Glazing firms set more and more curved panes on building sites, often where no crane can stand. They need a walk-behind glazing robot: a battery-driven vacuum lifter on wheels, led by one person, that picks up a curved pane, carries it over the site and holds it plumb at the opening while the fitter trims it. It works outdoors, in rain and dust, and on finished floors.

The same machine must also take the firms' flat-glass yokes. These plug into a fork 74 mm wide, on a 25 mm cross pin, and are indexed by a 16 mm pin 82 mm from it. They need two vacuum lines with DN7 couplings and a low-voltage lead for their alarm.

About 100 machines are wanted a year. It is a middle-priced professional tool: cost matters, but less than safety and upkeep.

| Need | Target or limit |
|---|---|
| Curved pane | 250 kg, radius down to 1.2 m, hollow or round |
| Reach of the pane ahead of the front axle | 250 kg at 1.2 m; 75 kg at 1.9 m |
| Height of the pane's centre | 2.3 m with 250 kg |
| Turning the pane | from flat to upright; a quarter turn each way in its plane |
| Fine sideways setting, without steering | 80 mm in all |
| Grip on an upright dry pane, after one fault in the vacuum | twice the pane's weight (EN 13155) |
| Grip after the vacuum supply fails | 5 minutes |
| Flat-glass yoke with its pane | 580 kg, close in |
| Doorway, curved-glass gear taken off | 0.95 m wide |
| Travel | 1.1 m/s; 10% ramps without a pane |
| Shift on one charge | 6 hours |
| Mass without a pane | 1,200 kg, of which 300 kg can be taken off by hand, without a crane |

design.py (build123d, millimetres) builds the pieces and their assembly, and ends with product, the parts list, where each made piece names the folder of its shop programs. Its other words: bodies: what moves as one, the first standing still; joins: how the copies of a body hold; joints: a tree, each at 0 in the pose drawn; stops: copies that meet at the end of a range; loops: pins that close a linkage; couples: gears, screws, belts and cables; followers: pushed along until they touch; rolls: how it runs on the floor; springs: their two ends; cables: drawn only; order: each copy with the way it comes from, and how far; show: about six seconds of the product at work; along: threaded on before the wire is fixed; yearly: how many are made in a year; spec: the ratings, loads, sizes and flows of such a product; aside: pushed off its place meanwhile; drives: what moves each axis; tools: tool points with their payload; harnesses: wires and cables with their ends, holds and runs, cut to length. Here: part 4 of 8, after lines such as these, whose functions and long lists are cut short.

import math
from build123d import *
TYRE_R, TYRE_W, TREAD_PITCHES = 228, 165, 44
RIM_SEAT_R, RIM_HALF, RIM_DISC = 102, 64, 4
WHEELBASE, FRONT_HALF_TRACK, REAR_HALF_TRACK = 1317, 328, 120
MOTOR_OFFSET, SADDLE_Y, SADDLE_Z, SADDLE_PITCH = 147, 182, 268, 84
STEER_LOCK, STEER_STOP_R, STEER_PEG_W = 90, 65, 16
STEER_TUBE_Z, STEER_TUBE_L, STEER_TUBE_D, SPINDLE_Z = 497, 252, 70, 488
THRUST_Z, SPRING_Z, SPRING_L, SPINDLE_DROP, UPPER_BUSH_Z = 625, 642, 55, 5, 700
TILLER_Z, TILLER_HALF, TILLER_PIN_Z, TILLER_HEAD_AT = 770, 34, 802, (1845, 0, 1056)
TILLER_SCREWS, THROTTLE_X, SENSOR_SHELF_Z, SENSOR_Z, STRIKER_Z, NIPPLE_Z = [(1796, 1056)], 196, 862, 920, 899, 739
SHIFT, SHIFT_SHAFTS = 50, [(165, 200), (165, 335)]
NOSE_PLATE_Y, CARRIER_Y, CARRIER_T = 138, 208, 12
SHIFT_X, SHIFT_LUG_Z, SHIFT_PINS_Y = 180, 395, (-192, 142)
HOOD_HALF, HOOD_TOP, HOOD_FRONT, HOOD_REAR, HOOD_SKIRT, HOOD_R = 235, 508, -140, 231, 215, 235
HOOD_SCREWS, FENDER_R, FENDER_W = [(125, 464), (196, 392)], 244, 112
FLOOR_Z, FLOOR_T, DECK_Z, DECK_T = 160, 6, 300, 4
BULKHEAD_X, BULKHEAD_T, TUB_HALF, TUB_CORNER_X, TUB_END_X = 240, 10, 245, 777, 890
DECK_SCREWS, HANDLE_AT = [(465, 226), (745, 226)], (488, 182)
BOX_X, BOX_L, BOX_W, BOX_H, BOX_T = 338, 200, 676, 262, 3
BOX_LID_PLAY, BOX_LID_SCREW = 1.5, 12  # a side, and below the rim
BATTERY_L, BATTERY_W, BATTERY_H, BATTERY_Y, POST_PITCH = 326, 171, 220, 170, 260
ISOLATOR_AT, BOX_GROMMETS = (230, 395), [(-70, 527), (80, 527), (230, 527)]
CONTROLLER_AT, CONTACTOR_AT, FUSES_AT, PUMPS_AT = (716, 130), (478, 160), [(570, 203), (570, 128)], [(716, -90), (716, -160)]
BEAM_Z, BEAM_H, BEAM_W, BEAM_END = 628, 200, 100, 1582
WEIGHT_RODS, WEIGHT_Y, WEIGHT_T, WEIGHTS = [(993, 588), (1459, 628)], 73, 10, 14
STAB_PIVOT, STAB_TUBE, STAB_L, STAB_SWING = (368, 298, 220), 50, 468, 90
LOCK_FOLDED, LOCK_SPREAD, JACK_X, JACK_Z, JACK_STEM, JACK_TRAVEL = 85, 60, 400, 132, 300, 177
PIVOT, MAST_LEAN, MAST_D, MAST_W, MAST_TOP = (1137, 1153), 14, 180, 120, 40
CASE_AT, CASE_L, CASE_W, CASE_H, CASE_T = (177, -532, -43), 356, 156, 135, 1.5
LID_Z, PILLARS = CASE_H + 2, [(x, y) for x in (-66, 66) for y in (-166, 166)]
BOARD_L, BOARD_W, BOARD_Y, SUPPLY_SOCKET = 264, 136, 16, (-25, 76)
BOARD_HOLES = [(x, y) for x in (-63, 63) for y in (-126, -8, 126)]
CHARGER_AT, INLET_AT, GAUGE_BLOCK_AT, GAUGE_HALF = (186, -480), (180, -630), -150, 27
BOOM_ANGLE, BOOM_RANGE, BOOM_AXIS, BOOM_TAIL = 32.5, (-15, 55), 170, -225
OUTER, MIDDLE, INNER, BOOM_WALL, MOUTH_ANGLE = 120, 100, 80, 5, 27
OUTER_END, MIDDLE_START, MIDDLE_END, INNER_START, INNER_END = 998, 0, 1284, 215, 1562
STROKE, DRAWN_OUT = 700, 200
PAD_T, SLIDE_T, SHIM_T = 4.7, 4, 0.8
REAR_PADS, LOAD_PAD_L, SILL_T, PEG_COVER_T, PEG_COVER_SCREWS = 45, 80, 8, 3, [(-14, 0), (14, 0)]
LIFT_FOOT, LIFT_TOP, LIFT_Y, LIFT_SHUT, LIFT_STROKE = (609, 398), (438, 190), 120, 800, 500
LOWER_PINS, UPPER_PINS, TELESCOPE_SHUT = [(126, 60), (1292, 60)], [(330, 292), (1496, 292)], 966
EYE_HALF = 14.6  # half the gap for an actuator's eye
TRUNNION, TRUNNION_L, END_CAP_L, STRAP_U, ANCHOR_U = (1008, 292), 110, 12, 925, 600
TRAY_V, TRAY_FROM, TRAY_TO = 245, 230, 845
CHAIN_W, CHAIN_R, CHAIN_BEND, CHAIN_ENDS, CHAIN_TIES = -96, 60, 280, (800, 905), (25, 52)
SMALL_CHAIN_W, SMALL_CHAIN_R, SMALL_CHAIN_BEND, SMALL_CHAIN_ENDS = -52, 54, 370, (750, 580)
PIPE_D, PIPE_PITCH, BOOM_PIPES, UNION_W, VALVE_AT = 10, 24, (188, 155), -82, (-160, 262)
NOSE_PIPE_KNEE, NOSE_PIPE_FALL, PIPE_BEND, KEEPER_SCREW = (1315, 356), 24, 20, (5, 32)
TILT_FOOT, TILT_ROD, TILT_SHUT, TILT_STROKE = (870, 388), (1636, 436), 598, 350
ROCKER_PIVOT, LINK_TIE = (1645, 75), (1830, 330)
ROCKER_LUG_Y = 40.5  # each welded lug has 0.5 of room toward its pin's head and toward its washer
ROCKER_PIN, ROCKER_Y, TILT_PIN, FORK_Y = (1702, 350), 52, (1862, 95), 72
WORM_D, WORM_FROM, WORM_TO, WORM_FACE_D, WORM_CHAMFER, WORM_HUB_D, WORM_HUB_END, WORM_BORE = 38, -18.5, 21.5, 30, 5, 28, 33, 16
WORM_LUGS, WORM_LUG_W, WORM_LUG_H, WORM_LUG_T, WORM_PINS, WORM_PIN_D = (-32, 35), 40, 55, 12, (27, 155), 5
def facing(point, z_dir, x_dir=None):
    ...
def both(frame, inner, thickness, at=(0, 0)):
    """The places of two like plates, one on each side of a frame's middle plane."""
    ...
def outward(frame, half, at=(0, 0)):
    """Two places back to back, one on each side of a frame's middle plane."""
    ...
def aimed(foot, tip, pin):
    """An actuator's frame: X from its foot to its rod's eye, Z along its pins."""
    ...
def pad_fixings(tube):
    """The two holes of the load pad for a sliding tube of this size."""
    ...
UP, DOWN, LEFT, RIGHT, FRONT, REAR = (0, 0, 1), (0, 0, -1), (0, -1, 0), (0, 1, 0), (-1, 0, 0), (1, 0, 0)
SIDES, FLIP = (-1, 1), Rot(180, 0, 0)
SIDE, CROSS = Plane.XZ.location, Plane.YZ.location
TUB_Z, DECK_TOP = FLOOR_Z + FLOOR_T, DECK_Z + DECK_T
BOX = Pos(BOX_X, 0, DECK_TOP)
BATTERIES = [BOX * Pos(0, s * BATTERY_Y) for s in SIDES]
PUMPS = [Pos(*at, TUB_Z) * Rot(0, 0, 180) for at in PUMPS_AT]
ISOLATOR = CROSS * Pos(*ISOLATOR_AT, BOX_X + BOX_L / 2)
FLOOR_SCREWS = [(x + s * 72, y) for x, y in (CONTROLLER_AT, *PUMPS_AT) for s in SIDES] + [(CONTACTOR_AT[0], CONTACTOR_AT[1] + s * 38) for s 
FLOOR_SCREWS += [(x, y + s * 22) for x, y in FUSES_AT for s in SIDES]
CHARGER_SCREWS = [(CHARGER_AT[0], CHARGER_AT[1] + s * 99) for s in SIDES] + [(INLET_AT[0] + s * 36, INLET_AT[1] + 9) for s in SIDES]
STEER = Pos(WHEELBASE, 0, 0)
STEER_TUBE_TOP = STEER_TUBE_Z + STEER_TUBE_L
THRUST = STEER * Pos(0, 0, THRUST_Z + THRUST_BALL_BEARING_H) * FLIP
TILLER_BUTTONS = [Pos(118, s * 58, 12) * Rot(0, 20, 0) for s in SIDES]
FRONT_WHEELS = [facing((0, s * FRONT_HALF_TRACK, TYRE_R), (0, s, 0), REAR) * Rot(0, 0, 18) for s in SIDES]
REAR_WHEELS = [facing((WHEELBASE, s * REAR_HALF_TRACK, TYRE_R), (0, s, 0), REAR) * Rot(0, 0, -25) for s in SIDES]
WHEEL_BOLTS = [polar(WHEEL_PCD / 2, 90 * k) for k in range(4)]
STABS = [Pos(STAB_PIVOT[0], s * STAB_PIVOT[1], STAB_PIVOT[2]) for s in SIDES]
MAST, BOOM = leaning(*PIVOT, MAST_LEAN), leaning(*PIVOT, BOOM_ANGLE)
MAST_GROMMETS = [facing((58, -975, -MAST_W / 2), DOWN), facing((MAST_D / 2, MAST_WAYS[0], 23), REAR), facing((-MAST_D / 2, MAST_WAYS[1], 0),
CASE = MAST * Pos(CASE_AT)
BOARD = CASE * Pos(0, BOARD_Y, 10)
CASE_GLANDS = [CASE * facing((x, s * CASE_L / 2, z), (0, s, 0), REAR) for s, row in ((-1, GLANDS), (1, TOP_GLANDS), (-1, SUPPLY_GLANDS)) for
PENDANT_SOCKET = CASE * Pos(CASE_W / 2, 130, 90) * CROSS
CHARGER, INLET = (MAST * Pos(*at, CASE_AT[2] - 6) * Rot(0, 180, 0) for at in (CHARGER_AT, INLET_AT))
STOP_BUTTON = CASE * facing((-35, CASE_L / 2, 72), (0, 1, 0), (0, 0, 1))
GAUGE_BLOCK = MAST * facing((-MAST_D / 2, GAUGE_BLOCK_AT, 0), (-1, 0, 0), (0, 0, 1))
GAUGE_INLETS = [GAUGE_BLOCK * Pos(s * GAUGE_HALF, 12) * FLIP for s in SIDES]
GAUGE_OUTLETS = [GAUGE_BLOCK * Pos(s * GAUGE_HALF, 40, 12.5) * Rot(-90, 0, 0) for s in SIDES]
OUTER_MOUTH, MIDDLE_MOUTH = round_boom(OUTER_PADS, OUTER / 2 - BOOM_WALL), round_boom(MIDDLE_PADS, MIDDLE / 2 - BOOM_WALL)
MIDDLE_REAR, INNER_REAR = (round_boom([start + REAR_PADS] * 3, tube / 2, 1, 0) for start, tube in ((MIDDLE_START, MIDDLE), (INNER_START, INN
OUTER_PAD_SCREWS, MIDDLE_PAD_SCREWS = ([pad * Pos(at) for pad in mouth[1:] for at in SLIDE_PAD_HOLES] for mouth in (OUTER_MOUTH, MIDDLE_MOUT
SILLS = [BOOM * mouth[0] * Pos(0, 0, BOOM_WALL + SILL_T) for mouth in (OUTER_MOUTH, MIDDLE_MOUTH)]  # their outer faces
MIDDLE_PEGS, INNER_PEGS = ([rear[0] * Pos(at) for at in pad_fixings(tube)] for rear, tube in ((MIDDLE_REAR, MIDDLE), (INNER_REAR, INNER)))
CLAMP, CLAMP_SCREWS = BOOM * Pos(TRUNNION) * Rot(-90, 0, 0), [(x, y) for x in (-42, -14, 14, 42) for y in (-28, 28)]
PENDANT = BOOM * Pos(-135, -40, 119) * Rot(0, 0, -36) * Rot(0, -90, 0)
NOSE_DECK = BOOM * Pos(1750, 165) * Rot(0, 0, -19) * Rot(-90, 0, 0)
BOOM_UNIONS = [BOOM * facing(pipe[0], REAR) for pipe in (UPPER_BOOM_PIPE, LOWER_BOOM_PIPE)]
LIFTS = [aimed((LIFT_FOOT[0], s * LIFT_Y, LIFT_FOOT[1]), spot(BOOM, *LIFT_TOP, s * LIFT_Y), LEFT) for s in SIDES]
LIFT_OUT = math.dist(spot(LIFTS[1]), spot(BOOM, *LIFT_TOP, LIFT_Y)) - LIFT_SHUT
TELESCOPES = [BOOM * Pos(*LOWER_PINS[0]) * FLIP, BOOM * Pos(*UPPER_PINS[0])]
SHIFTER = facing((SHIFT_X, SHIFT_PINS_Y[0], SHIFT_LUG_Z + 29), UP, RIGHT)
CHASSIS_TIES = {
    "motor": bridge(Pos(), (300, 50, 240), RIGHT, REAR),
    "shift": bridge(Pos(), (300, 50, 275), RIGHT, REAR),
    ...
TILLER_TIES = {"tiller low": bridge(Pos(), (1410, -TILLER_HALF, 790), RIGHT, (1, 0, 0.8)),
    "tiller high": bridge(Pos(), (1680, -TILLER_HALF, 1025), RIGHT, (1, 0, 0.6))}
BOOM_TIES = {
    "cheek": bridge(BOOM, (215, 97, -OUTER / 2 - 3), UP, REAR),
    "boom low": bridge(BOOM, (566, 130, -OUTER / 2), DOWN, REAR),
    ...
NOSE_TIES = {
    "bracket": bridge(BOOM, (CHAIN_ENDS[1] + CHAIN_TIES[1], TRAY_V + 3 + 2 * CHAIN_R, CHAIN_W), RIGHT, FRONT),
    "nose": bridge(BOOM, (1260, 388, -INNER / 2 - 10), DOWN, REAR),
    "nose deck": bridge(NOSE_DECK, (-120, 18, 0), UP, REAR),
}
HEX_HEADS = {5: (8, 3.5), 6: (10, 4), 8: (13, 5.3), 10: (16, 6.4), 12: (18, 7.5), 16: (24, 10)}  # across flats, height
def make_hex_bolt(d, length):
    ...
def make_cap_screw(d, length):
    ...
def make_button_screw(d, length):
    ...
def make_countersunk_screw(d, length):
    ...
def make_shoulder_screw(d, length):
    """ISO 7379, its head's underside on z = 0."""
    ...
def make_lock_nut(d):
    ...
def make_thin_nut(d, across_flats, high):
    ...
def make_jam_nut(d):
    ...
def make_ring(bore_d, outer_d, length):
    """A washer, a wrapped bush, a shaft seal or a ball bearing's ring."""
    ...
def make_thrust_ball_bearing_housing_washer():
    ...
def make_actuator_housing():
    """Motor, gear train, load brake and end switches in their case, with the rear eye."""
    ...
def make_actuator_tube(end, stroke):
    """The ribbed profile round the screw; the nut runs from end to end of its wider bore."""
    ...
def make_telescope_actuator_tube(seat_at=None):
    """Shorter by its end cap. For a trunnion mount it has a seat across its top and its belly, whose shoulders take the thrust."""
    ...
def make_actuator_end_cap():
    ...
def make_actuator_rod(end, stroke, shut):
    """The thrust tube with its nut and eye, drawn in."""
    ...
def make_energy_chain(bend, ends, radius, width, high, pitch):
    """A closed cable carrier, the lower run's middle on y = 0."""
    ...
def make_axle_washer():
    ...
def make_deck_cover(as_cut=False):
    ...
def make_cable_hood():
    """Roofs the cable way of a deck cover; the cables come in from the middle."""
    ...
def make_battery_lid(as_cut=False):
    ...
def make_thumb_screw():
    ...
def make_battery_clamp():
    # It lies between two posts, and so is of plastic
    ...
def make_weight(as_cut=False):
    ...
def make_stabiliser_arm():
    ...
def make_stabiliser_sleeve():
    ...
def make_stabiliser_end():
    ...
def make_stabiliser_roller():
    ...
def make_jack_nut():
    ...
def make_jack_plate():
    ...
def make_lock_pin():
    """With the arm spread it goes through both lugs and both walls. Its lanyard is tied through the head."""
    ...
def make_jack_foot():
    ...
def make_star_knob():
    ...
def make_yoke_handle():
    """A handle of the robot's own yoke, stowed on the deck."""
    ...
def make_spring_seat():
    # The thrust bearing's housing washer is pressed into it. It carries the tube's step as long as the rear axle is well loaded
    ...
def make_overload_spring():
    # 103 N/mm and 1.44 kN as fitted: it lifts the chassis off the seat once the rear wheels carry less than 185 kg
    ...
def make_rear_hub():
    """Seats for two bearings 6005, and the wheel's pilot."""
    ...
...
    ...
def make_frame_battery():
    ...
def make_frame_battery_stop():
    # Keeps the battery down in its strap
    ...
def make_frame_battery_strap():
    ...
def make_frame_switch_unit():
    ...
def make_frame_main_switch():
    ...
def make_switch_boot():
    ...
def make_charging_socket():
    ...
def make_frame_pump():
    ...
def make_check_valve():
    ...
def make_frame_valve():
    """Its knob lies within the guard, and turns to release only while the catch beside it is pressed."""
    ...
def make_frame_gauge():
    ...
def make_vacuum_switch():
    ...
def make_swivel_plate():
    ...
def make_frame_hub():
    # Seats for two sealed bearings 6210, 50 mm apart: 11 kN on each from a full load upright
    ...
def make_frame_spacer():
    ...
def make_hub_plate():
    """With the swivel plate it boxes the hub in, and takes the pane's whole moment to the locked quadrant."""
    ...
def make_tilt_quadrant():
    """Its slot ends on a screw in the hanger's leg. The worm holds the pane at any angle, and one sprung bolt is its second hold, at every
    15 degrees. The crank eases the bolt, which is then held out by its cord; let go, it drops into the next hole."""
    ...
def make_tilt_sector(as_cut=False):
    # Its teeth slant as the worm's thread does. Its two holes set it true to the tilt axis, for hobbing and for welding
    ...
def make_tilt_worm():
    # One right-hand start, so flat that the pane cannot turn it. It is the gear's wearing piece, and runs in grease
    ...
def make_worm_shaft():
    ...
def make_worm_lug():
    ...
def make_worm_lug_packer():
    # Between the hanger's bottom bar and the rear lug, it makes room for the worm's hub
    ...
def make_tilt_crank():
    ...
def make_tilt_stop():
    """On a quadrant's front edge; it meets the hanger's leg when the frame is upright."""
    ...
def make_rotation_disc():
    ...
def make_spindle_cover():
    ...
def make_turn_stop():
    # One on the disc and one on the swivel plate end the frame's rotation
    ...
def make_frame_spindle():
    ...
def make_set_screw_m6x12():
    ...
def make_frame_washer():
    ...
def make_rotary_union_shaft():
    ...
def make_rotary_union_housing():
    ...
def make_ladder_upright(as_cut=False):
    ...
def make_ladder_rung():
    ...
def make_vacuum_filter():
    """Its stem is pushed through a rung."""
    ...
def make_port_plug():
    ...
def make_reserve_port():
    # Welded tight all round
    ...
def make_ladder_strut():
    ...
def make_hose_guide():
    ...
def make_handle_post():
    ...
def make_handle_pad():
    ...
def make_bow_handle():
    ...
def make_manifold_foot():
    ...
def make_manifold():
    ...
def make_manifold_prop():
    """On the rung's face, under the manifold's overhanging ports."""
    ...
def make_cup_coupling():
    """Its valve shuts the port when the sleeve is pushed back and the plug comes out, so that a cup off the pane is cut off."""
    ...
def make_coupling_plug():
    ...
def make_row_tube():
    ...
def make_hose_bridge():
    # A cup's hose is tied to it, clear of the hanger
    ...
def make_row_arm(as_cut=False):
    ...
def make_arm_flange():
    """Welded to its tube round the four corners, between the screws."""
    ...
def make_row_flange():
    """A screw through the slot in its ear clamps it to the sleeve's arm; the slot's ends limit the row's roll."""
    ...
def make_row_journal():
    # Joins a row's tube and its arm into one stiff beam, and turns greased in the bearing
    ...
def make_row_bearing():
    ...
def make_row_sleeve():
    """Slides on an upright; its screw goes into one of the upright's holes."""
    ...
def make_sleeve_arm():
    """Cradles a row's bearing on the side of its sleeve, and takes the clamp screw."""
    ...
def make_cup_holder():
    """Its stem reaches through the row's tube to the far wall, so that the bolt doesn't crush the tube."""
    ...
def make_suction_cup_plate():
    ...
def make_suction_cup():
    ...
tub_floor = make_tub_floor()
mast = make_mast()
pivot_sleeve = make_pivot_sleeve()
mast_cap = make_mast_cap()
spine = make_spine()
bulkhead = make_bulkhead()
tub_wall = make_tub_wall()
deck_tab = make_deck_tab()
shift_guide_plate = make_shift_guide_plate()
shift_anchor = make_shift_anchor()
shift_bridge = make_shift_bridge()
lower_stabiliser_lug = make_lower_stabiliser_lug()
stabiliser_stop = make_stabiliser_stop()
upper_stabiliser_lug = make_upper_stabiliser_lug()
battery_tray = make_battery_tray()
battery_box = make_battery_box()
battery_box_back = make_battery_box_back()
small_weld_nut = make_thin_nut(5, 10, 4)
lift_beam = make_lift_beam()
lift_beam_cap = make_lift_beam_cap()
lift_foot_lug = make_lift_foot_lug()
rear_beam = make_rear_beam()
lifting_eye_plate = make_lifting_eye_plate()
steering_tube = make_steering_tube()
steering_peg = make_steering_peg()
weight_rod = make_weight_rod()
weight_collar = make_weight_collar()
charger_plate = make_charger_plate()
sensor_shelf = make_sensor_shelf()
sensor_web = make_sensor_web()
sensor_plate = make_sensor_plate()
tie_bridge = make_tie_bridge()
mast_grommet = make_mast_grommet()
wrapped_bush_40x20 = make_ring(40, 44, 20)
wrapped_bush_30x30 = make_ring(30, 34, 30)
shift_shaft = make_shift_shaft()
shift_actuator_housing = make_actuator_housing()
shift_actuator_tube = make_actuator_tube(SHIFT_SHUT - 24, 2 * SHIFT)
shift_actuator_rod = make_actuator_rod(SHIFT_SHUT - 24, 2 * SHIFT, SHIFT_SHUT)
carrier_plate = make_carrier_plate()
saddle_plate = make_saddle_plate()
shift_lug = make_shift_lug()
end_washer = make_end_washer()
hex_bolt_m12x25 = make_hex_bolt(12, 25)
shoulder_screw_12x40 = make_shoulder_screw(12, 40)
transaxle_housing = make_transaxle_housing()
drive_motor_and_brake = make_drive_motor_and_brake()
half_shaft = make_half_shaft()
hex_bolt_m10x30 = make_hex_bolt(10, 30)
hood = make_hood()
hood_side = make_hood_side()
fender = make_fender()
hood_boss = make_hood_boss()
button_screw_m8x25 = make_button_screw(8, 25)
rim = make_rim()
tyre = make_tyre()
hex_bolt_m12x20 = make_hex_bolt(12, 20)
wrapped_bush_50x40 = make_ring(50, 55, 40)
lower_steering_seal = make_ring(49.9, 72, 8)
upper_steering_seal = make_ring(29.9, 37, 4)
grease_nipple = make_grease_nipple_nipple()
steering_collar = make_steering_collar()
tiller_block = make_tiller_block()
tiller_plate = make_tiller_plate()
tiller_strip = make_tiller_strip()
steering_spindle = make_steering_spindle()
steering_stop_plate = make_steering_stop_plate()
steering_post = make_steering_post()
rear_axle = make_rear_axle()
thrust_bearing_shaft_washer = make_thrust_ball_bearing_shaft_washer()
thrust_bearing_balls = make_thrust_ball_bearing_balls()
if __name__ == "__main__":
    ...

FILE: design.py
    thrust_bearing_housing_washer = make_thrust_ball_bearing_housing_washer()
    spring_seat = make_spring_seat()
    overload_spring = make_overload_spring()
    tiller_pin = make_ring(6, 10, 80)
    tiller_head = make_tiller_head()
    tiller_grip = make_tiller_grip()
    throttle = make_throttle()
    belly_button = make_belly_button()
    tiller_button = make_tiller_button()
    button_screw_m8x20 = make_button_screw(8, 20)
    jam_nut_m8 = make_jam_nut(8)
    hex_bolt_m8x30 = make_hex_bolt(8, 30)
    overload_switch = make_overload_switch()
    overload_switch_plunger = make_overload_switch_plunger()
    button_screw_m5x10 = make_button_screw(5, 10)
    rear_hub = make_rear_hub()
    hub_bearing_outer_ring = make_ring(32.1, 47, 12)
    hub_bearing_inner_ring = make_ring(25, 32, 12)
    hub_spacer = make_hub_spacer()
    axle_washer = make_axle_washer()
    lock_nut_m16 = make_lock_nut(16)
    hub_cap = make_hub_cap()
    stabiliser_arm = make_stabiliser_arm()
    stabiliser_sleeve = make_stabiliser_sleeve()
    stabiliser_end = make_stabiliser_end()
    jack_nut = make_jack_nut()
    jack_plate = make_jack_plate()
    shoulder_screw_20x60 = make_shoulder_screw(20, 60)
    jam_nut_m16 = make_jam_nut(16)
    lock_pin = make_lock_pin()
    stabiliser_roller = make_stabiliser_roller()
    shoulder_screw_16x70 = make_shoulder_screw(16, 70)
    traction_controller = make_traction_controller()
    contactor = make_contactor()
    fuse_holder = make_fuse_holder()
    pump_fuse_holder = make_fuse_holder()
    vacuum_pump = make_vacuum_pump()
    grommet = make_grommet()
    isolator = make_isolator()
    button_screw_m5x12 = make_button_screw(5, 12)
    battery = make_battery()
    battery_rod = make_battery_rod()
    battery_clamp = make_battery_clamp()
    lock_nut_m8 = make_lock_nut(8)
    hex_bolt_m8x12 = make_hex_bolt(8, 12)
    control_box = make_control_box()
    board_standoff = make_ring(4, 7.1, 10)
    control_board = make_control_board()
    button_screw_m4x8 = make_button_screw(4, 8)
    cable_gland = make_cable_gland()
    pendant_socket = make_pendant_socket()
    gland_nut = make_thin_nut(16, 22, 4)
    emergency_stop_body = make_emergency_stop_body()
    emergency_stop_button = make_emergency_stop_button()
    emergency_stop_nut = make_thin_nut(22, 27, 6)
    lid_pillar = make_lid_pillar()
    button_screw_m4x16 = make_button_screw(4, 16)
    charger = make_charger()
    mains_plug = make_mains_plug()
    gauge_block = make_gauge_block()
    hose_fitting = make_hose_fitting()
    hose_end = make_hose_end()
    cap_screw_m6x30 = make_cap_screw(6, 30)
    vacuum_gauge = make_vacuum_gauge()
    outer_boom = make_outer_boom()
    boom_end_plate = make_boom_end_plate()
    cheek_packer = make_cheek_packer()
    boom_cheek = make_boom_cheek()
    long_spacer = make_long_spacer()
    outer_collar = make_outer_collar()
    outer_sill = make_outer_sill()
    lift_bridge = make_lift_bridge()
    bridge_web = make_bridge_web()
    lift_top_lug = make_lift_top_lug()
    tray_foot = make_tray_foot()
    chain_tray = make_chain_tray()
    pendant_arm = make_pendant_arm()
    pendant_holder = make_pendant_holder()
    pipe_bracket = make_pipe_bracket()
    upper_boom_pipe = make_upper_boom_pipe()
    lower_boom_pipe = make_lower_boom_pipe()
    tail_bracket = make_tail_bracket()
    boom_pin = make_boom_pin()
    pin_keeper = make_pin_keeper()
    hex_bolt_m8x16 = make_hex_bolt(8, 16)
    lift_actuator_housing = make_actuator_housing()
    lift_actuator_tube = make_actuator_tube(LIFT_SHUT - 28, LIFT_STROKE)
    lift_actuator_rod = make_actuator_rod(LIFT_SHUT - 28, LIFT_STROKE, LIFT_SHUT)
    lock_nut_m10 = make_lock_nut(10)
    shoulder_screw_12x50 = make_shoulder_screw(12, 50)
    release_valve = make_release_valve()
    pipe_union = make_pipe_union()
    pendant = make_pendant()
    middle_boom = make_middle_boom()
    middle_sill = make_middle_sill()
    middle_collar = make_middle_collar()
    button_shim = make_button_shim()
    slide_button = make_slide_button()
    pad_peg = make_pad_peg()
    wide_load_pad = make_wide_load_pad()
    mouth_peg = make_mouth_peg()
    peg_cover = make_peg_cover()
    pad_shim = make_pad_shim()
    slide_pad = make_slide_pad()
    hex_bolt_m6x10 = make_hex_bolt(6, 10)
    button_screw_m6x8 = make_button_screw(6, 8)
    button_screw_m6x14 = make_button_screw(6, 14)
    telescope_actuator_housing = make_actuator_housing()
    telescope_actuator_tube = make_telescope_actuator_tube()

    trunnion_actuator_tube = make_telescope_actuator_tube(TRUNNION[0] - UPPER_PINS[0][0])
    actuator_end_cap = make_actuator_end_cap()
    telescope_actuator_rod = make_actuator_rod(TELESCOPE_SHUT - 45, STROKE, TELESCOPE_SHUT)
    telescope_foot_bolt = make_hex_bolt(12, 165)
    lock_nut_m12 = make_lock_nut(12)
    actuator_strap = make_actuator_strap()
    button_screw_m5x8 = make_button_screw(5, 8)
    lower_crosshead = make_lower_crosshead()
    shoulder_screw_12x120 = make_shoulder_screw(12, 120)
    chain_anchor_clamp = make_chain_anchor_clamp()
    trunnion_block = make_trunnion_block()
    trunnion_cap = make_trunnion_cap()
    button_screw_m6x18 = make_button_screw(6, 18)
    shoulder_screw_12x16 = make_shoulder_screw(12, 16)
    inner_boom = make_inner_boom()
    nose_web = make_nose_web()
    nose_plate = make_nose_plate()
    tilt_foot_clevis = make_tilt_foot_clevis()
    rocker_lug = make_rocker_lug()
    fork_plate = make_fork_plate()
    fork_boss = make_fork_boss()
    nose_deck = make_nose_deck()
    chain_bracket = make_chain_bracket()
    wrapped_bush_25x20 = make_ring(25, 28, 20)
    wrapped_bush_16x8 = make_ring(16, 18, 8)
    narrow_load_pad = make_narrow_load_pad()
    upper_crosshead = make_upper_crosshead()
    shoulder_screw_12x100 = make_shoulder_screw(12, 100)
    junction_box = make_junction_box()
    thrust_washer = make_ring(16.2, 30, 1.5)
    thin_thrust_washer = make_ring(16.2, 30, 1)
    rocker = make_rocker()
    jam_nut_m12 = make_jam_nut(12)
    shoulder_screw_16x12 = make_shoulder_screw(16, 12)
    head_face_plate = make_head_face_plate()
    swivel_hub = make_swivel_hub()
    head_tube = make_head_tube()
    head_lug = make_head_lug()
    stay_lug = make_stay_lug()
    swivel_bush = make_swivel_bush()
    head_spindle = make_head_spindle()
    index_disc = make_index_disc()
    yoke_plate = make_yoke_plate()
    spindle_washer = make_spindle_washer()
    hex_bolt_m16x30 = make_hex_bolt(16, 30)
    index_plunger_body = make_index_plunger_body()
    index_plunger_pin = make_index_plunger_pin()
    head_lock_collar = make_head_lock_collar()
    tilt_pin = make_tilt_pin()
    pin_cap = make_pin_cap()
    countersunk_screw_m10x25 = make_countersunk_screw(10, 25)
    link_tie = make_link_tie()
    arched_link = make_arched_link()
    shoulder_screw_16x100 = make_shoulder_screw(16, 100)
    link_spacer = make_link_spacer()
    shoulder_screw_16x120 = make_shoulder_screw(16, 120)
    tilt_actuator_housing = make_actuator_housing()
    tilt_actuator_tube = make_actuator_tube(TILT_SHUT - 25, TILT_STROKE)
    tilt_actuator_rod = make_actuator_rod(TILT_SHUT - 25, TILT_STROKE, TILT_SHUT)
    tilt_crosshead = make_tilt_crosshead()
    clamp_stand = make_clamp_stand()
    pipe_clamp_half = make_pipe_clamp_half()
    upper_nose_pipe = make_upper_nose_pipe()
    lower_nose_pipe = make_lower_nose_pipe()
    hex_bolt_m6x70 = make_hex_bolt(6, 70)
    hex_bolt_m6x35 = make_hex_bolt(6, 35)
    quick_coupling = make_quick_coupling()
    energy_chain = make_energy_chain(CHAIN_BEND, CHAIN_ENDS, CHAIN_R, 56, 32, 30)
    chain_end = make_chain_end()
    small_energy_chain = make_energy_chain(SMALL_CHAIN_BEND, SMALL_CHAIN_ENDS, SMALL_CHAIN_R, 20, 22, 20)
    small_chain_end = make_small_chain_end()
    hex_bolt_m5x6 = make_hex_bolt(5, 6)
    control_box_lid = make_control_box_lid()
    lid_gasket = make_lid_gasket()
    battery_lid = make_battery_lid()
    thumb_screw = make_thumb_screw()
    deck_cover = make_deck_cover()
    cable_hood = make_cable_hood()
    weld_nut = make_thin_nut(10, 17, 8)
    button_screw_m6x10 = make_button_screw(6, 10)
    yoke_handle = make_yoke_handle()
    jack_foot = make_jack_foot()
    star_knob = make_star_knob()
    weight = make_weight()
    button_screw_m12x30 = make_button_screw(12, 30)
    hanger_top_bar = make_hanger_top_bar()
    hanger_post = make_hanger_post()
    post_cap = make_post_cap()
    reserve_port = make_reserve_port()
    hanger_bottom_bar = make_hanger_bottom_bar()
    hanger_leg = make_hanger_leg()
    locking_leg = make_locking_leg()
    tilt_bolt_body = make_tilt_bolt_body()
    tilt_bolt_pin = make_tilt_bolt_pin()
    bail_stub = make_bail_stub()
    bail = make_bail()
    bail_gusset = make_bail_gusset()
    stay_arm = make_stay_arm()
    stay_cheek = make_stay_cheek()
    stay_tie = make_stay_tie()
    stay_pin = make_stay_pin()
    shoulder_screw_12x25 = make_shoulder_screw(12, 25)
    hanger_gusset = make_hanger_gusset()
    hanger_strap = make_hanger_strap()
    pump_plate = make_pump_plate()
    hanger_guard = make_hanger_guard()
    tube_plug = make_tube_plug()
    frame_pump = make_frame_pump()
    frame_valve = make_frame_valve()
    check_valve = make_check_valve()
    vacuum_switch = make_vacuum_switch()
    frame_gauge = make_frame_gauge()
    vacuum_box = make_vacuum_box()
    charging_socket = make_charging_socket()
    frame_main_switch = make_frame_main_switch()
    switch_boot = make_switch_boot()
    frame_alarm = make_frame_alarm()
    frame_alarm_nut = make_thin_nut(22, 27, 6)
    frame_battery = make_frame_battery()
    frame_battery_strap = make_frame_battery_strap()
    frame_battery_stop = make_frame_battery_stop()
    frame_switch_unit = make_frame_switch_unit()
    button_screw_m4x6 = make_button_screw(4, 6)
    vacuum_box_lid = make_vacuum_box_lid()
    battery_meter = make_battery_meter()
    meter_fuse_block = make_meter_fuse_block()
    button_screw_m5x30 = make_button_screw(5, 30)
    swivel_plate = make_swivel_plate()
    frame_hub = make_frame_hub()
    turn_stop = make_turn_stop()
    tilt_quadrant = make_tilt_quadrant()
    hub_plate = make_hub_plate()
    tilt_stop = make_tilt_stop()
    tilt_sector = make_tilt_sector()
    tilt_worm = make_tilt_worm()
    worm_shaft = make_worm_shaft()
    worm_lug = make_worm_lug()
    worm_lug_packer = make_worm_lug_packer()
    worm_pin = make_ring(3, WORM_PIN_D, WORM_HUB_D)
    tilt_crank = make_tilt_crank()
    turn_lock_collar = make_turn_lock_collar()
    frame_bearing_outer_ring = make_ring(62.6, 90, 20)
    frame_bearing_inner_ring = make_ring(50, 62.5, 20)
    frame_spacer = make_frame_spacer()
    shoulder_screw_16x35 = make_shoulder_screw(16, 35)
    hex_bolt_m10x45 = make_hex_bolt(10, 45)
    rotation_disc = make_rotation_disc()
    spindle_cover = make_spindle_cover()
    frame_spindle = make_frame_spindle()
    ladder_rung = make_ladder_rung()
    ladder_upright = make_ladder_upright()
    ladder_strut = make_ladder_strut()
    hose_guide = make_hose_guide()
    handle_post = make_handle_post()
    handle_pad = make_handle_pad()
    manifold_foot = make_manifold_foot()
    frame_washer = make_frame_washer()
    frame_nut = make_thin_nut(40, 55, 12)
    rotary_union_shaft = make_rotary_union_shaft()
    rotary_union_housing = make_rotary_union_housing()
    set_screw_m6x12 = make_set_screw_m6x12()
    bow_handle = make_bow_handle()
    cap_screw_m6x25 = make_cap_screw(6, 25)
    manifold = make_manifold()
    manifold_prop = make_manifold_prop()
    cup_coupling = make_cup_coupling()
    coupling_plug = make_coupling_plug()
    cap_screw_m6x35 = make_cap_screw(6, 35)
    port_plug = make_port_plug()
    vacuum_filter = make_vacuum_filter()
    row_tube = make_row_tube()
    row_flange = make_row_flange()
    arm_flange = make_arm_flange()
    hose_bridge = make_hose_bridge()
    sleeve_arm = make_sleeve_arm()
    row_sleeve = make_row_sleeve()
    row_journal = make_row_journal()
    row_bearing = make_row_bearing()
    cap_screw_m6x20 = make_cap_screw(6, 20)
    washer_m8 = make_ring(8.4, 16, 1.6)
    hex_bolt_m8x25 = make_hex_bolt(8, 25)
    row_arm = make_row_arm()
    cup_holder = make_cup_holder()
    suction_cup_plate = make_suction_cup_plate()
    suction_cup = make_suction_cup()
    hex_bolt_m10x80 = make_hex_bolt(10, 80)
    hex_bolt_m10x25 = make_hex_bolt(10, 25)
    hook_eye = make_hook_eye()
    hook = make_hook()
    hook_latch = make_hook_latch()
    hook_spacer = make_hook_spacer()
    shoulder_screw_16x90 = make_shoulder_screw(16, 90)

    assembly = Compound(children=[
        Pos(0, 0, FLOOR_Z) * tub_floor,  # Tub floor-1
        MAST * Rot(0, 0, 90) * mast,  # Mast-1
        MAST * Pos(0, 0, -MAST_W / 2 - 2.5) * pivot_sleeve,  # Pivot sleeve-1
        MAST * Pos(0, MAST_TOP) * Rot(-90, 0, 0) * mast_cap,  # Mast cap-1
        Pos(0, 0, DECK_Z - 60) * SIDE * spine,  # Spine-1
        Pos(BULKHEAD_X, 0) * CROSS * bulkhead,  # Bulkhead-1
        *[place * tub_wall for place in [Pos(0, 0, DECK_Z) * FLIP, Pos(0, 0, TUB_Z)]],  # Tub wall
        *[Pos(x, s * y, DECK_Z - 6) * Rot(0, 0, 90 - 90 * s) * deck_tab for s in SIDES for x, y in DECK_SCREWS],  # Deck tab
        *[place * shift_guide_plate for place in both(SIDE, NOSE_PLATE_Y, 20)],  # Shift guide plate
        Pos(SHIFT_X, SHIFT_PINS_Y[1], SHIFT_LUG_Z) * shift_anchor,  # Shift anchor-1
        facing((SHIFT_X, SHIFT_PINS_Y[1], SHIFT_LUG_Z + 15), DOWN, RIGHT) * shift_bridge,  # Shift bridge-1
        *[place * lower_stabiliser_lug for place in [STABS[0] * Pos(0, 0, -34), STABS[1] * Pos(0, 0, -26) * FLIP]],  # Lower stabiliser lug
        *[stab * stop * SIDE * stabiliser_stop for s, stab in zip(SIDES, STABS) for stop in (Pos(90, -s * 30), Pos(-30, s * 34) * Rot(0, 0, 90))],  # Stabiliser stop
        *[place * upper_stabiliser_lug for place in [STABS[0] * Pos(0, 0, 26), STABS[1] * Pos(0, 0, 38) * FLIP]],  # Upper stabiliser lug
        BOX * Pos(0, 0, -DECK_T) * battery_tray,  # Battery tray-1
        BOX * battery_box,  # Battery box-1
        Pos(BOX_X + BOX_L / 2 - BOX_T, 0) * CROSS * battery_box_back,  # Battery box back-1
        *[place * FLIP * small_weld_nut for place in outward(BOX * CROSS, BOX_L / 2 - BOX_T, (0, BOX_H - BOX_LID_SCREW))],  # Small weld nut
        *[ISOLATOR * Pos(0, s * 44, -BOX_T) * FLIP * small_weld_nut for s in SIDES],  # Small weld nut
        Pos(LIFT_FOOT[0], 0, DECK_Z + 35) * Rot(0, 0, 90) * lift_beam,  # Lift beam-1
        *[place * lift_beam_cap for place in outward(SIDE, 166, (LIFT_FOOT[0], DECK_Z + 35))],  # Lift beam cap
        *[place * lift_foot_lug for s in SIDES for place in both(Pos(0, s * LIFT_Y) * SIDE, 15, 10, LIFT_FOOT)],  # Lift foot lug
        Pos(0, 0, BEAM_Z) * SIDE * rear_beam,  # Rear beam-1
        Pos(BEAM_END, 0) * CROSS * lifting_eye_plate,  # Lifting eye plate-1
        STEER * Pos(0, 0, STEER_TUBE_Z) * steering_tube,  # Steering tube-1
        STEER * Pos(-STEER_STOP_R, 0) * CROSS * steering_peg,  # Steering peg-1
        *[Pos(x, 0, z) * Rot(0, 0, 90) * weight_rod for x, z in WEIGHT_RODS],  # Weight rod
        *[place * weight_collar for at in WEIGHT_RODS for place in outward(SIDE, WEIGHT_Y - 12, at)],  # Weight collar
        MAST * charger_plate,  # Charger plate-1
        Pos(0, 0, SENSOR_SHELF_Z) * sensor_shelf,  # Sensor shelf-1
        Pos(0, -20) * SIDE * sensor_web,  # Sensor web-1
        Pos(WHEELBASE - 26, 0) * CROSS * sensor_plate,  # Sensor plate-1
        *[place * tie_bridge for place in list(CHASSIS_TIES.values())],  # Tie bridge
        *[MAST * place * mast_grommet for place in MAST_GROMMETS],  # Mast grommet
        *[place * wrapped_bush_40x20 for at in SHIFT_SHAFTS for place in both(SIDE, NOSE_PLATE_Y, 20, at)],  # Wrapped bush 40x20
        *[place * wrapped_bush_30x30 for place in both(MAST, MAST_W / 2 - 27.5, 30)],  # Wrapped bush 30x30
        *[SIDE * Pos(at) * shift_shaft for at in SHIFT_SHAFTS],  # Shift shaft
        SHIFTER * shift_actuator_housing,  # Shift actuator housing-1
        SHIFTER * shift_actuator_tube,  # Shift actuator tube-1
        SHIFTER * Pos(SHIFT, 0) * shift_actuator_rod,  # Shift actuator rod-1
        Pos(0, -CARRIER_Y) * SIDE * carrier_plate,  # Carrier plate-1
        Pos(0, -SADDLE_Y, SADDLE_Z) * saddle_plate,  # Saddle plate-1
        Pos(SHIFT_X, SHIFT_PINS_Y[0], SHIFT_LUG_Z) * shift_lug,  # Shift lug-1
        facing((SHIFT_X, SHIFT_PINS_Y[0], SHIFT_LUG_Z + 15), DOWN, RIGHT) * shift_bridge,  # Shift bridge-2
        Pos(0, CARRIER_Y + CARRIER_T) * SIDE * carrier_plate,  # Carrier plate-2
        Pos(0, SADDLE_Y, SADDLE_Z) * saddle_plate,  # Saddle plate-2
        *[place * end_washer for at in SHIFT_SHAFTS for place in outward(SIDE, CARRIER_Y + CARRIER_T, at)],  # End washer
        *[place * hex_bolt_m12x25 for at in SHIFT_SHAFTS for place in outward(SIDE, CARRIER_Y + CARRIER_T + 5, at)],  # Hex bolt M12x25
        *[Pos(SHIFT_X, y, SHIFT_LUG_Z + 55) * shoulder_screw_12x40 for y in SHIFT_PINS_Y],  # Shoulder screw 12x40
        Pos(0, 0, TYRE_R) * transaxle_housing,  # Transaxle housing-1
        Pos(0, 40, TYRE_R + MOTOR_OFFSET) * SIDE * drive_motor_and_brake,  # Drive motor and brake-1
        *[place * half_shaft for place in FRONT_WHEELS],  # Half shaft
        *[Pos(k * SADDLE_PITCH / 2, s * SADDLE_Y, SADDLE_Z - 14) * FLIP * hex_bolt_m10x30 for s in SIDES for k in SIDES],  # Hex bolt M10x30
        SIDE * hood,  # Hood-1
        *[place * hood_side for place in both(SIDE, HOOD_HALF - 2, 2)],  # Hood side
        *[place * fender for place in both(Pos(0, 0, TYRE_R) * SIDE, HOOD_HALF, FENDER_W)],  # Fender
        *[place * hood_boss for at in HOOD_SCREWS for place in outward(SIDE, HOOD_HALF - 14.8, at)],  # Hood boss
        *[place * button_screw_m8x25 for at in HOOD_SCREWS for place in outward(SIDE, HOOD_HALF, at)],  # Button screw M8x25
        *[place * rim for place in FRONT_WHEELS],  # Rim
        *[place * tyre for place in FRONT_WHEELS],  # Tyre
        *[wheel * Pos(*at, RIM_DISC) * hex_bolt_m12x20 for wheel in FRONT_WHEELS for at in WHEEL_BOLTS],  # Hex bolt M12x20
        STEER * Pos(0, 0, STEER_TUBE_Z + 8) * wrapped_bush_50x40,  # Wrapped bush 50x40-1
        STEER * Pos(0, 0, UPPER_BUSH_Z) * wrapped_bush_30x30,  # Wrapped bush 30x30-3
        STEER * Pos(0, 0, STEER_TUBE_Z) * lower_steering_seal,  # Lower steering seal-1
        STEER * Pos(0, 0, STEER_TUBE_TOP - 4) * upper_steering_seal,  # Upper steering seal-1
        STEER * Pos(0, -STEER_TUBE_D / 2, NIPPLE_Z) * SIDE * grease_nipple,  # Grease nipple-1
        STEER * Pos(0, 0, STEER_TUBE_TOP + SPINDLE_DROP) * steering_collar,  # Steering collar-1
        STEER * Pos(0, 0, TILLER_Z) * tiller_block,  # Tiller block-1
        *[place * tiller_plate for place in both(SIDE, TILLER_HALF, 6)],  # Tiller plate
        SIDE * tiller_strip,  # Tiller strip-1
        *[place * tie_bridge for place in list(TILLER_TIES.values())],  # Tie bridge
        STEER * Pos(0, 0, SPINDLE_Z) * steering_spindle,  # Steering spindle-1
        STEER * Pos(0, 0, SPINDLE_Z - 10) * steering_stop_plate,  # Steering stop plate-1
        STEER * Pos(0, 0, TYRE_R) * SIDE * Rot(0, 0, 90) * steering_post,  # Steering post-1
        STEER * Pos(0, 0, TYRE_R) * SIDE * rear_axle,  # Rear axle-1
        THRUST * thrust_bearing_shaft_washer,  # Thrust bearing shaft washer-1
        THRUST * thrust_bearing_balls,  # Thrust bearing balls-1
        THRUST * thrust_bearing_housing_washer,  # Thrust bearing housing washer-1
        STEER * Pos(0, 0, SPRING_Z - 6) * spring_seat,  # Spring seat-1
        STEER * Pos(0, 0, SPRING_Z) * overload_spring,  # Overload spring-1
        STEER * Pos(0, 40, TILLER_PIN_Z) * SIDE * tiller_pin,  # Tiller pin-1
        Pos(TILLER_HEAD_AT) * tiller_head,  # Tiller head-1
        *[Pos(TILLER_HEAD_AT) * Rot(turn, 0, 0) * tiller_grip for turn in (180, 0)],  # Tiller grip
        *[place * throttle for place in outward(Pos(TILLER_HEAD_AT) * SIDE, 58, (THROTTLE_X, 10))],  # Throttle
        Pos(TILLER_HEAD_AT) * belly_button,  # Belly button-1
        *[Pos(TILLER_HEAD_AT) * place * tiller_button for place in TILLER_BUTTONS],  # Tiller button
        *[place * button_screw_m8x20 for at in TILLER_SCREWS for place in outward(SIDE, TILLER_HALF + 6, at)],  # Button screw M8x20
        STEER * Pos(0, 0, STRIKER_Z - 17) * jam_nut_m8,  # Jam nut M8-1
        STEER * Pos(0, 0, STRIKER_Z) * hex_bolt_m8x30,  # Hex bolt M8x30-1
        STEER * Pos(0, 0, SENSOR_Z) * overload_switch,  # Overload switch-1

        STEER * Pos(0, 0, STRIKER_Z + HEX_HEADS[8][1]) * overload_switch_plunger,  # Overload switch plunger-1
        *[CROSS * Pos(s * 28, SENSOR_Z + 28, WHEELBASE - 16) * button_screw_m5x10 for s in SIDES],  # Button screw M5x10
        REAR_WHEELS[0] * rear_hub,  # Rear hub-1
        REAR_WHEELS[0] * Pos(0, 0, -40) * hub_bearing_outer_ring,  # Hub bearing outer ring-1
        REAR_WHEELS[0] * Pos(0, 0, -40) * hub_bearing_inner_ring,  # Hub bearing inner ring-1
        REAR_WHEELS[0] * Pos(0, 0, -28) * hub_spacer,  # Hub spacer-1
        REAR_WHEELS[0] * Pos(0, 0, 24) * hub_bearing_outer_ring,  # Hub bearing outer ring-2
        REAR_WHEELS[0] * Pos(0, 0, 24) * hub_bearing_inner_ring,  # Hub bearing inner ring-2
        REAR_WHEELS[1] * rear_hub,  # Rear hub-2
        REAR_WHEELS[1] * Pos(0, 0, -40) * hub_bearing_outer_ring,  # Hub bearing outer ring-3
        REAR_WHEELS[1] * Pos(0, 0, -40) * hub_bearing_inner_ring,  # Hub bearing inner ring-3
        REAR_WHEELS[1] * Pos(0, 0, -28) * hub_spacer,  # Hub spacer-2
        REAR_WHEELS[1] * Pos(0, 0, 24) * hub_bearing_outer_ring,  # Hub bearing outer ring-4
        REAR_WHEELS[1] * Pos(0, 0, 24) * hub_bearing_inner_ring,  # Hub bearing inner ring-4
        *[wheel * Pos(0, 0, 36) * axle_washer for wheel in REAR_WHEELS],  # Axle washer
        *[wheel * Pos(0, 0, 42) * lock_nut_m16 for wheel in REAR_WHEELS],  # Lock nut M16
        *[wheel * Pos(0, 0, 44) * hub_cap for wheel in REAR_WHEELS],  # Hub cap
        *[place * rim for place in REAR_WHEELS],  # Rim
        *[place * tyre for place in REAR_WHEELS],  # Tyre
        *[wheel * Pos(*at, RIM_DISC) * hex_bolt_m12x20 for wheel in REAR_WHEELS for at in WHEEL_BOLTS],  # Hex bolt M12x20
        STABS[0] * stabiliser_arm,  # Stabiliser arm-1
        STABS[0] * Pos(0, 0, -25.8) * stabiliser_sleeve,  # Stabiliser sleeve-1
        STABS[0] * Pos(STAB_L, 0) * CROSS * stabiliser_end,  # Stabiliser end-1
        STABS[0] * Pos(JACK_X, 0, -STAB_TUBE / 2) * jack_nut,  # Jack nut-1
        STABS[1] * stabiliser_arm,  # Stabiliser arm-2
        STABS[1] * Pos(0, 0, -25.8) * stabiliser_sleeve,  # Stabiliser sleeve-2
        STABS[1] * Pos(STAB_L, 0) * CROSS * stabiliser_end,  # Stabiliser end-2
        STABS[1] * Pos(JACK_X, 0, -STAB_TUBE / 2) * jack_nut,  # Jack nut-2
        *[stab * Pos(JACK_X, 0, STAB_TUBE / 2) * jack_plate for stab in STABS],  # Jack plate
        *[stab * Pos(0, 0, -34) * FLIP * shoulder_screw_20x60 for stab in STABS],  # Shoulder screw 20x60
        *[stab * Pos(0, 0, 38) * jam_nut_m16 for stab in STABS],  # Jam nut M16
        *[stab * Pos(LOCK_FOLDED, 0, 38) * lock_pin for stab in STABS],  # Lock pin
        *[stab * Pos(STAB_L + x, 0) * CROSS * stabiliser_roller for stab in STABS for x in (12.3, 52.1)],  # Stabiliser roller
        *[stab * Pos(STAB_L + 82, 0) * CROSS * shoulder_screw_16x70 for stab in STABS],  # Shoulder screw 16x70
        Pos(*CONTROLLER_AT, TUB_Z) * traction_controller,  # Traction controller-1
        Pos(*CONTACTOR_AT, TUB_Z) * contactor,  # Contactor-1
        Pos(*FUSES_AT[0], TUB_Z) * fuse_holder,  # Fuse holder-1
        Pos(*FUSES_AT[1], TUB_Z) * pump_fuse_holder,  # Pump fuse holder-1
        *[place * vacuum_pump for place in PUMPS],  # Vacuum pump
        *[Pos(*at, TUB_Z + 4) * button_screw_m5x10 for at in FLOOR_SCREWS],  # Button screw M5x10
        *[CROSS * Pos(*at, BOX_X + BOX_L / 2) * grommet for at in BOX_GROMMETS],  # Grommet
        ISOLATOR * isolator,  # Isolator-1
        *[ISOLATOR * Pos(0, s * 44, 4) * button_screw_m5x12 for s in SIDES],  # Button screw M5x12
        *[place * battery for place in BATTERIES],  # Battery
        BOX * Pos(0, 0, 242) * battery_rod,  # Battery rod-1
        BOX * Pos(0, 0, BATTERY_H) * battery_clamp,  # Battery clamp-1
        BOX * Pos(0, 0, BATTERY_H + 10) * lock_nut_m8,  # Lock nut M8-1
        *[place * Pos(0, s * POST_PITCH / 2, BATTERY_H + 5) * hex_bolt_m8x12 for place in BATTERIES for s in SIDES],  # Hex bolt M8x12
        CASE * control_box,  # Control box-1
        *[CASE * Pos(x, BOARD_Y + y) * board_standoff for x, y in BOARD_HOLES],  # Board standoff
        BOARD * control_board,  # Control board-1
        *[BOARD * Pos(*at, 1.6) * button_screw_m4x8 for at in BOARD_HOLES],  # Button screw M4x8
        *[place * cable_gland for place in CASE_GLANDS],  # Cable gland
        PENDANT_SOCKET * pendant_socket,  # Pendant socket-1
        *[place * Pos(0, 0, -CASE_T) * FLIP * gland_nut for place in (*CASE_GLANDS, PENDANT_SOCKET)],  # Gland nut
        STOP_BUTTON * emergency_stop_body,  # Emergency stop body-1
        STOP_BUTTON * emergency_stop_button,  # Emergency stop button-1
        STOP_BUTTON * Pos(0, 0, -CASE_T) * FLIP * emergency_stop_nut,  # Emergency stop nut-1
        *[CASE * Pos(*at, CASE_T) * Rot(0, -90, 0) * lid_pillar for at in PILLARS],  # Lid pillar
        *[CASE * Pos(*at, -6) * FLIP * button_screw_m4x16 for at in PILLARS],  # Button screw M4x16
        CHARGER * charger,  # Charger-1
        INLET * mains_plug,  # Mains plug-1
        *[MAST * Pos(*at, CASE_AT[2] - 10.5) * FLIP * button_screw_m5x10 for at in CHARGER_SCREWS],  # Button screw M5x10
        GAUGE_BLOCK * gauge_block,  # Gauge block-1
        *[place * hose_fitting for place in GAUGE_INLETS],  # Hose fitting
        *[place * hose_end for place in GAUGE_OUTLETS],  # Hose end
        *[GAUGE_BLOCK * Pos(0, s * 28, 25) * cap_screw_m6x30 for s in SIDES],  # Cap screw M6x30
        *[GAUGE_BLOCK * Pos(s * GAUGE_HALF, -18, 25) * vacuum_gauge for s in SIDES],  # Vacuum gauge
        BOOM * outer_boom,  # Outer boom-1
        BOOM * Pos(BOOM_TAIL - 4, BOOM_AXIS) * CROSS * boom_end_plate,  # Boom end plate-1
        *[place * cheek_packer for place in both(BOOM, OUTER / 2, 3)],  # Cheek packer
        *[place * boom_cheek for place in both(BOOM, OUTER / 2 + 3, 10)],  # Boom cheek
        *[place * Rot(0, -90, 0) * long_spacer for place in outward(BOOM, EYE_HALF, LOWER_PINS[0])],  # Long spacer
        *[place * outer_collar for place in both(BOOM, OUTER / 2, 6)],  # Outer collar
        BOOM * OUTER_MOUTH[0] * Pos(0, 0, BOOM_WALL) * outer_sill,  # Outer sill-1
        BOOM * Pos(LIFT_TOP[0], TRAY_V) * SIDE * lift_bridge,  # Lift bridge-1
        *[BOOM * Pos(LIFT_TOP[0] + u, 0) * Rot(0, turn, 0) * CROSS * bridge_web for turn in (180, 0) for u in (-28, 28)],  # Bridge web
        *[place * lift_top_lug for s in SIDES for place in both(BOOM * Pos(0, 0, s * LIFT_Y), 15, 10, LIFT_TOP)],  # Lift top lug
        BOOM * Pos(TRAY_TO - 125, 0) * CROSS * tray_foot,  # Tray foot-1
        BOOM * chain_tray,  # Chain tray-1
        BOOM * Pos(0, 0, OUTER / 2 + 13) * pendant_arm,  # Pendant arm-1
        PENDANT * pendant_holder,  # Pendant holder-1
        *[place * tie_bridge for place in list(BOOM_TIES.values())],  # Tie bridge
        BOOM * Pos(708, 0) * CROSS * pipe_bracket,  # Pipe bracket-1
        BOOM * upper_boom_pipe,  # Upper boom pipe-1
        BOOM * lower_boom_pipe,  # Lower boom pipe-1
        BOOM * Pos(VALVE_AT[0] + 28, 0) * CROSS * tail_bracket,  # Tail bracket-1
        BOOM * Pos(0, 0, -OUTER / 2 - 21) * boom_pin,  # Boom pin-1
        BOOM * aimed((0, 0, -OUTER / 2 - 19), (*KEEPER_SCREW, -OUTER / 2 - 19), UP) * pin_keeper,  # Pin keeper-1
        BOOM * Pos(*KEEPER_SCREW, -OUTER / 2 - 19) * FLIP * hex_bolt_m8x16,  # Hex bolt M8x16-1
        *[place * lift_actuator_housing for place in LIFTS],  # Lift actuator housing
        *[place * lift_actuator_tube for place in LIFTS],  # Lift actuator tube
        *[place * Pos(LIFT_OUT, 0) * lift_actuator_rod for place in LIFTS],  # Lift actuator rod
        *[place * FLIP * lock_nut_m10 for place in outward(SIDE, LIFT_Y - 25, LIFT_FOOT) + outward(BOOM, LIFT_Y - 25, LIFT_TOP)],  # Lock nut M10
        *[place * shoulder_screw_12x50 for place in outward(SIDE, LIFT_Y + 25, LIFT_FOOT) + outward(BOOM, LIFT_Y + 25, LIFT_TOP)],  # Shoulder screw 12x50
        BOOM * Pos(VALVE_AT) * release_valve,  # Release valve-1
        *[BOOM * Pos(VALVE_AT[0] - 35, BOOM_AXIS + OUTER / 2 + 5, s * 40) * Rot(-90, 0, 0) * button_screw_m5x10 for s in SIDES],  # Button screw M5x10
        *[place * pipe_union for place in BOOM_UNIONS],  # Pipe union
        PENDANT * Pos(0, 0, 3) * pendant,  # Pendant-1
        BOOM * middle_boom,  # Middle boom-1
        BOOM * MIDDLE_MOUTH[0] * Pos(0, 0, BOOM_WALL) * middle_sill,  # Middle sill-1
        *[place * middle_collar for place in both(BOOM, MIDDLE / 2, 10)],  # Middle collar
        *[BOOM * place * button_shim for place in MIDDLE_REAR[1:]],  # Button shim
        *[BOOM * place * Pos(0, 0, SHIM_T) * slide_button for place in MIDDLE_REAR[1:]],  # Slide button
        *[BOOM * place * pad_peg for place in MIDDLE_PEGS],  # Pad peg
        BOOM * MIDDLE_REAR[0] * FLIP * wide_load_pad,  # Wide load pad-1
        BOOM * OUTER_MOUTH[0] * wide_load_pad,  # Wide load pad-2
        *[SILLS[0] * Pos(at) * FLIP * mouth_peg for at in pad_fixings(MIDDLE)],  # Mouth peg
        *[BOOM * place * FLIP * pad_shim for place in OUTER_MOUTH[1:]],  # Pad shim
        *[BOOM * place * Pos(0, 0, -SHIM_T) * slide_pad for place in OUTER_MOUTH[1:]],  # Slide pad
        SILLS[0] * peg_cover,  # Peg cover-1
        *[SILLS[0] * Pos(*at, PEG_COVER_T) * hex_bolt_m6x10 for at in PEG_COVER_SCREWS],  # Hex bolt M6x10
        *[BOOM * place * Pos(0, 0, BOOM_WALL) * button_screw_m6x8 for place in OUTER_PAD_SCREWS[:2]],  # Button screw M6x8
        *[BOOM * place * Pos(0, 0, BOOM_WALL + 6) * button_screw_m6x14 for place in OUTER_PAD_SCREWS[2:]],  # Button screw M6x14
        TELESCOPES[0] * telescope_actuator_housing,  # Telescope actuator housing-1
        TELESCOPES[0] * telescope_actuator_tube,  # Telescope actuator tube-1
        TELESCOPES[0] * Pos(TELESCOPE_SHUT - 45, 0) * actuator_end_cap,  # Actuator end cap-1
        TELESCOPES[0] * Pos(DRAWN_OUT, 0) * telescope_actuator_rod,  # Telescope actuator rod-1
        BOOM * Pos(*LOWER_PINS[0], OUTER / 2 + 13) * telescope_foot_bolt,  # Telescope foot bolt-1
        BOOM * Pos(*LOWER_PINS[0], -OUTER / 2 - 13) * FLIP * lock_nut_m12,  # Lock nut M12-1
        BOOM * Pos(STRAP_U, 0) * actuator_strap,  # Actuator strap-1
        *[BOOM * Pos(STRAP_U, BOOM_AXIS - OUTER / 2 - 2, s * 40) * SIDE * button_screw_m5x8 for s in SIDES],  # Button screw M5x8
        BOOM * Pos(LOWER_PINS[1]) * Rot(0, 90, 0) * lower_crosshead,  # Lower crosshead-1
        BOOM * Pos(*LOWER_PINS[1], -60) * FLIP * shoulder_screw_12x120,  # Shoulder screw 12x120-1
        BOOM * Pos(*LOWER_PINS[1], 60) * lock_nut_m10,  # Lock nut M10-5
        TELESCOPES[1] * telescope_actuator_housing,  # Telescope actuator housing-2
        TELESCOPES[1] * trunnion_actuator_tube,  # Trunnion actuator tube-1
        TELESCOPES[1] * Pos(TELESCOPE_SHUT - 45, 0) * actuator_end_cap,  # Actuator end cap-2
        TELESCOPES[1] * Pos(DRAWN_OUT, 0) * telescope_actuator_rod,  # Telescope actuator rod-2
        BOOM * Pos(ANCHOR_U - 18, UPPER_PINS[0][1]) * CROSS * chain_anchor_clamp,  # Chain anchor clamp-1
        BOOM * Pos(ANCHOR_U - 12, UPPER_PINS[0][1], 34) * button_screw_m6x14,  # Button screw M6x14-5
        CLAMP * trunnion_block,  # Trunnion block-1
        CLAMP * Pos(0, 0, 20) * trunnion_cap,  # Trunnion cap-1
        *[CLAMP * Pos(*at, 26) * button_screw_m6x18 for at in CLAMP_SCREWS],  # Button screw M6x18
        *[place * shoulder_screw_12x16 for place in outward(BOOM, 60.2, TRUNNION)],  # Shoulder screw 12x16
        BOOM * inner_boom,  # Inner boom-1
        BOOM * Pos(INNER_END, 0) * CROSS * nose_web,  # Nose web-1
        *[place * nose_plate for place in both(BOOM, INNER / 2, 10)],  # Nose plate
        BOOM * Pos(TILT_FOOT) * Rot(0, 90, 0) * Rot(0, 0, 90) * tilt_foot_clevis,  # Tilt foot clevis-1
        *[place * rocker_lug for place in both(BOOM, ROCKER_LUG_Y, 10)],  # Rocker lug
        *[place * fork_plate for place in both(BOOM, FORK_Y, 10)],  # Fork plate
        *[place * fork_boss for place in outward(BOOM, FORK_Y + 10, TILT_PIN)],  # Fork boss
        NOSE_DECK * nose_deck,  # Nose deck-1
        BOOM * Pos(CHAIN_ENDS[1] - 12, TRAY_V - 3 + 2 * CHAIN_R) * Rot(-90, 0, 0) * chain_bracket,  # Chain bracket-1
        *[place * tie_bridge for place in list(NOSE_TIES.values())],  # Tie bridge
        *[place * wrapped_bush_25x20 for place in both(BOOM, FORK_Y, 20, TILT_PIN)],  # Wrapped bush 25x20
        *[place * wrapped_bush_16x8 for place in both(BOOM, ROCKER_LUG_Y + 1, 8, ROCKER_PIVOT)],  # Wrapped bush 16x8
        *[BOOM * place * button_shim for place in INNER_REAR[1:]],  # Button shim
        *[BOOM * place * Pos(0, 0, SHIM_T) * slide_button for place in INNER_REAR[1:]],  # Slide button
        *[BOOM * place * pad_peg for place in INNER_PEGS],  # Pad peg
        BOOM * INNER_REAR[0] * FLIP * narrow_load_pad,  # Narrow load pad-1
        BOOM * MIDDLE_MOUTH[0] * narrow_load_pad,  # Narrow load pad-2
        *[SILLS[1] * Pos(at) * FLIP * mouth_peg for at in pad_fixings(INNER)],  # Mouth peg
        *[BOOM * place * FLIP * pad_shim for place in MIDDLE_MOUTH[1:]],  # Pad shim
        *[BOOM * place * Pos(0, 0, -SHIM_T) * slide_pad for place in MIDDLE_MOUTH[1:]],  # Slide pad
        SILLS[1] * peg_cover,  # Peg cover-2
        *[SILLS[1] * Pos(*at, PEG_COVER_T) * hex_bolt_m6x10 for at in PEG_COVER_SCREWS],  # Hex bolt M6x10
        *[BOOM * place * Pos(0, 0, BOOM_WALL) * button_screw_m6x8 for place in MIDDLE_PAD_SCREWS[:2]],  # Button screw M6x8
        *[BOOM * place * Pos(0, 0, BOOM_WALL + 10) * button_screw_m6x18 for place in MIDDLE_PAD_SCREWS[2:]],  # Button screw M6x18
        BOOM * Pos(UPPER_PINS[1]) * Rot(0, 90, 0) * upper_crosshead,  # Upper crosshead-1
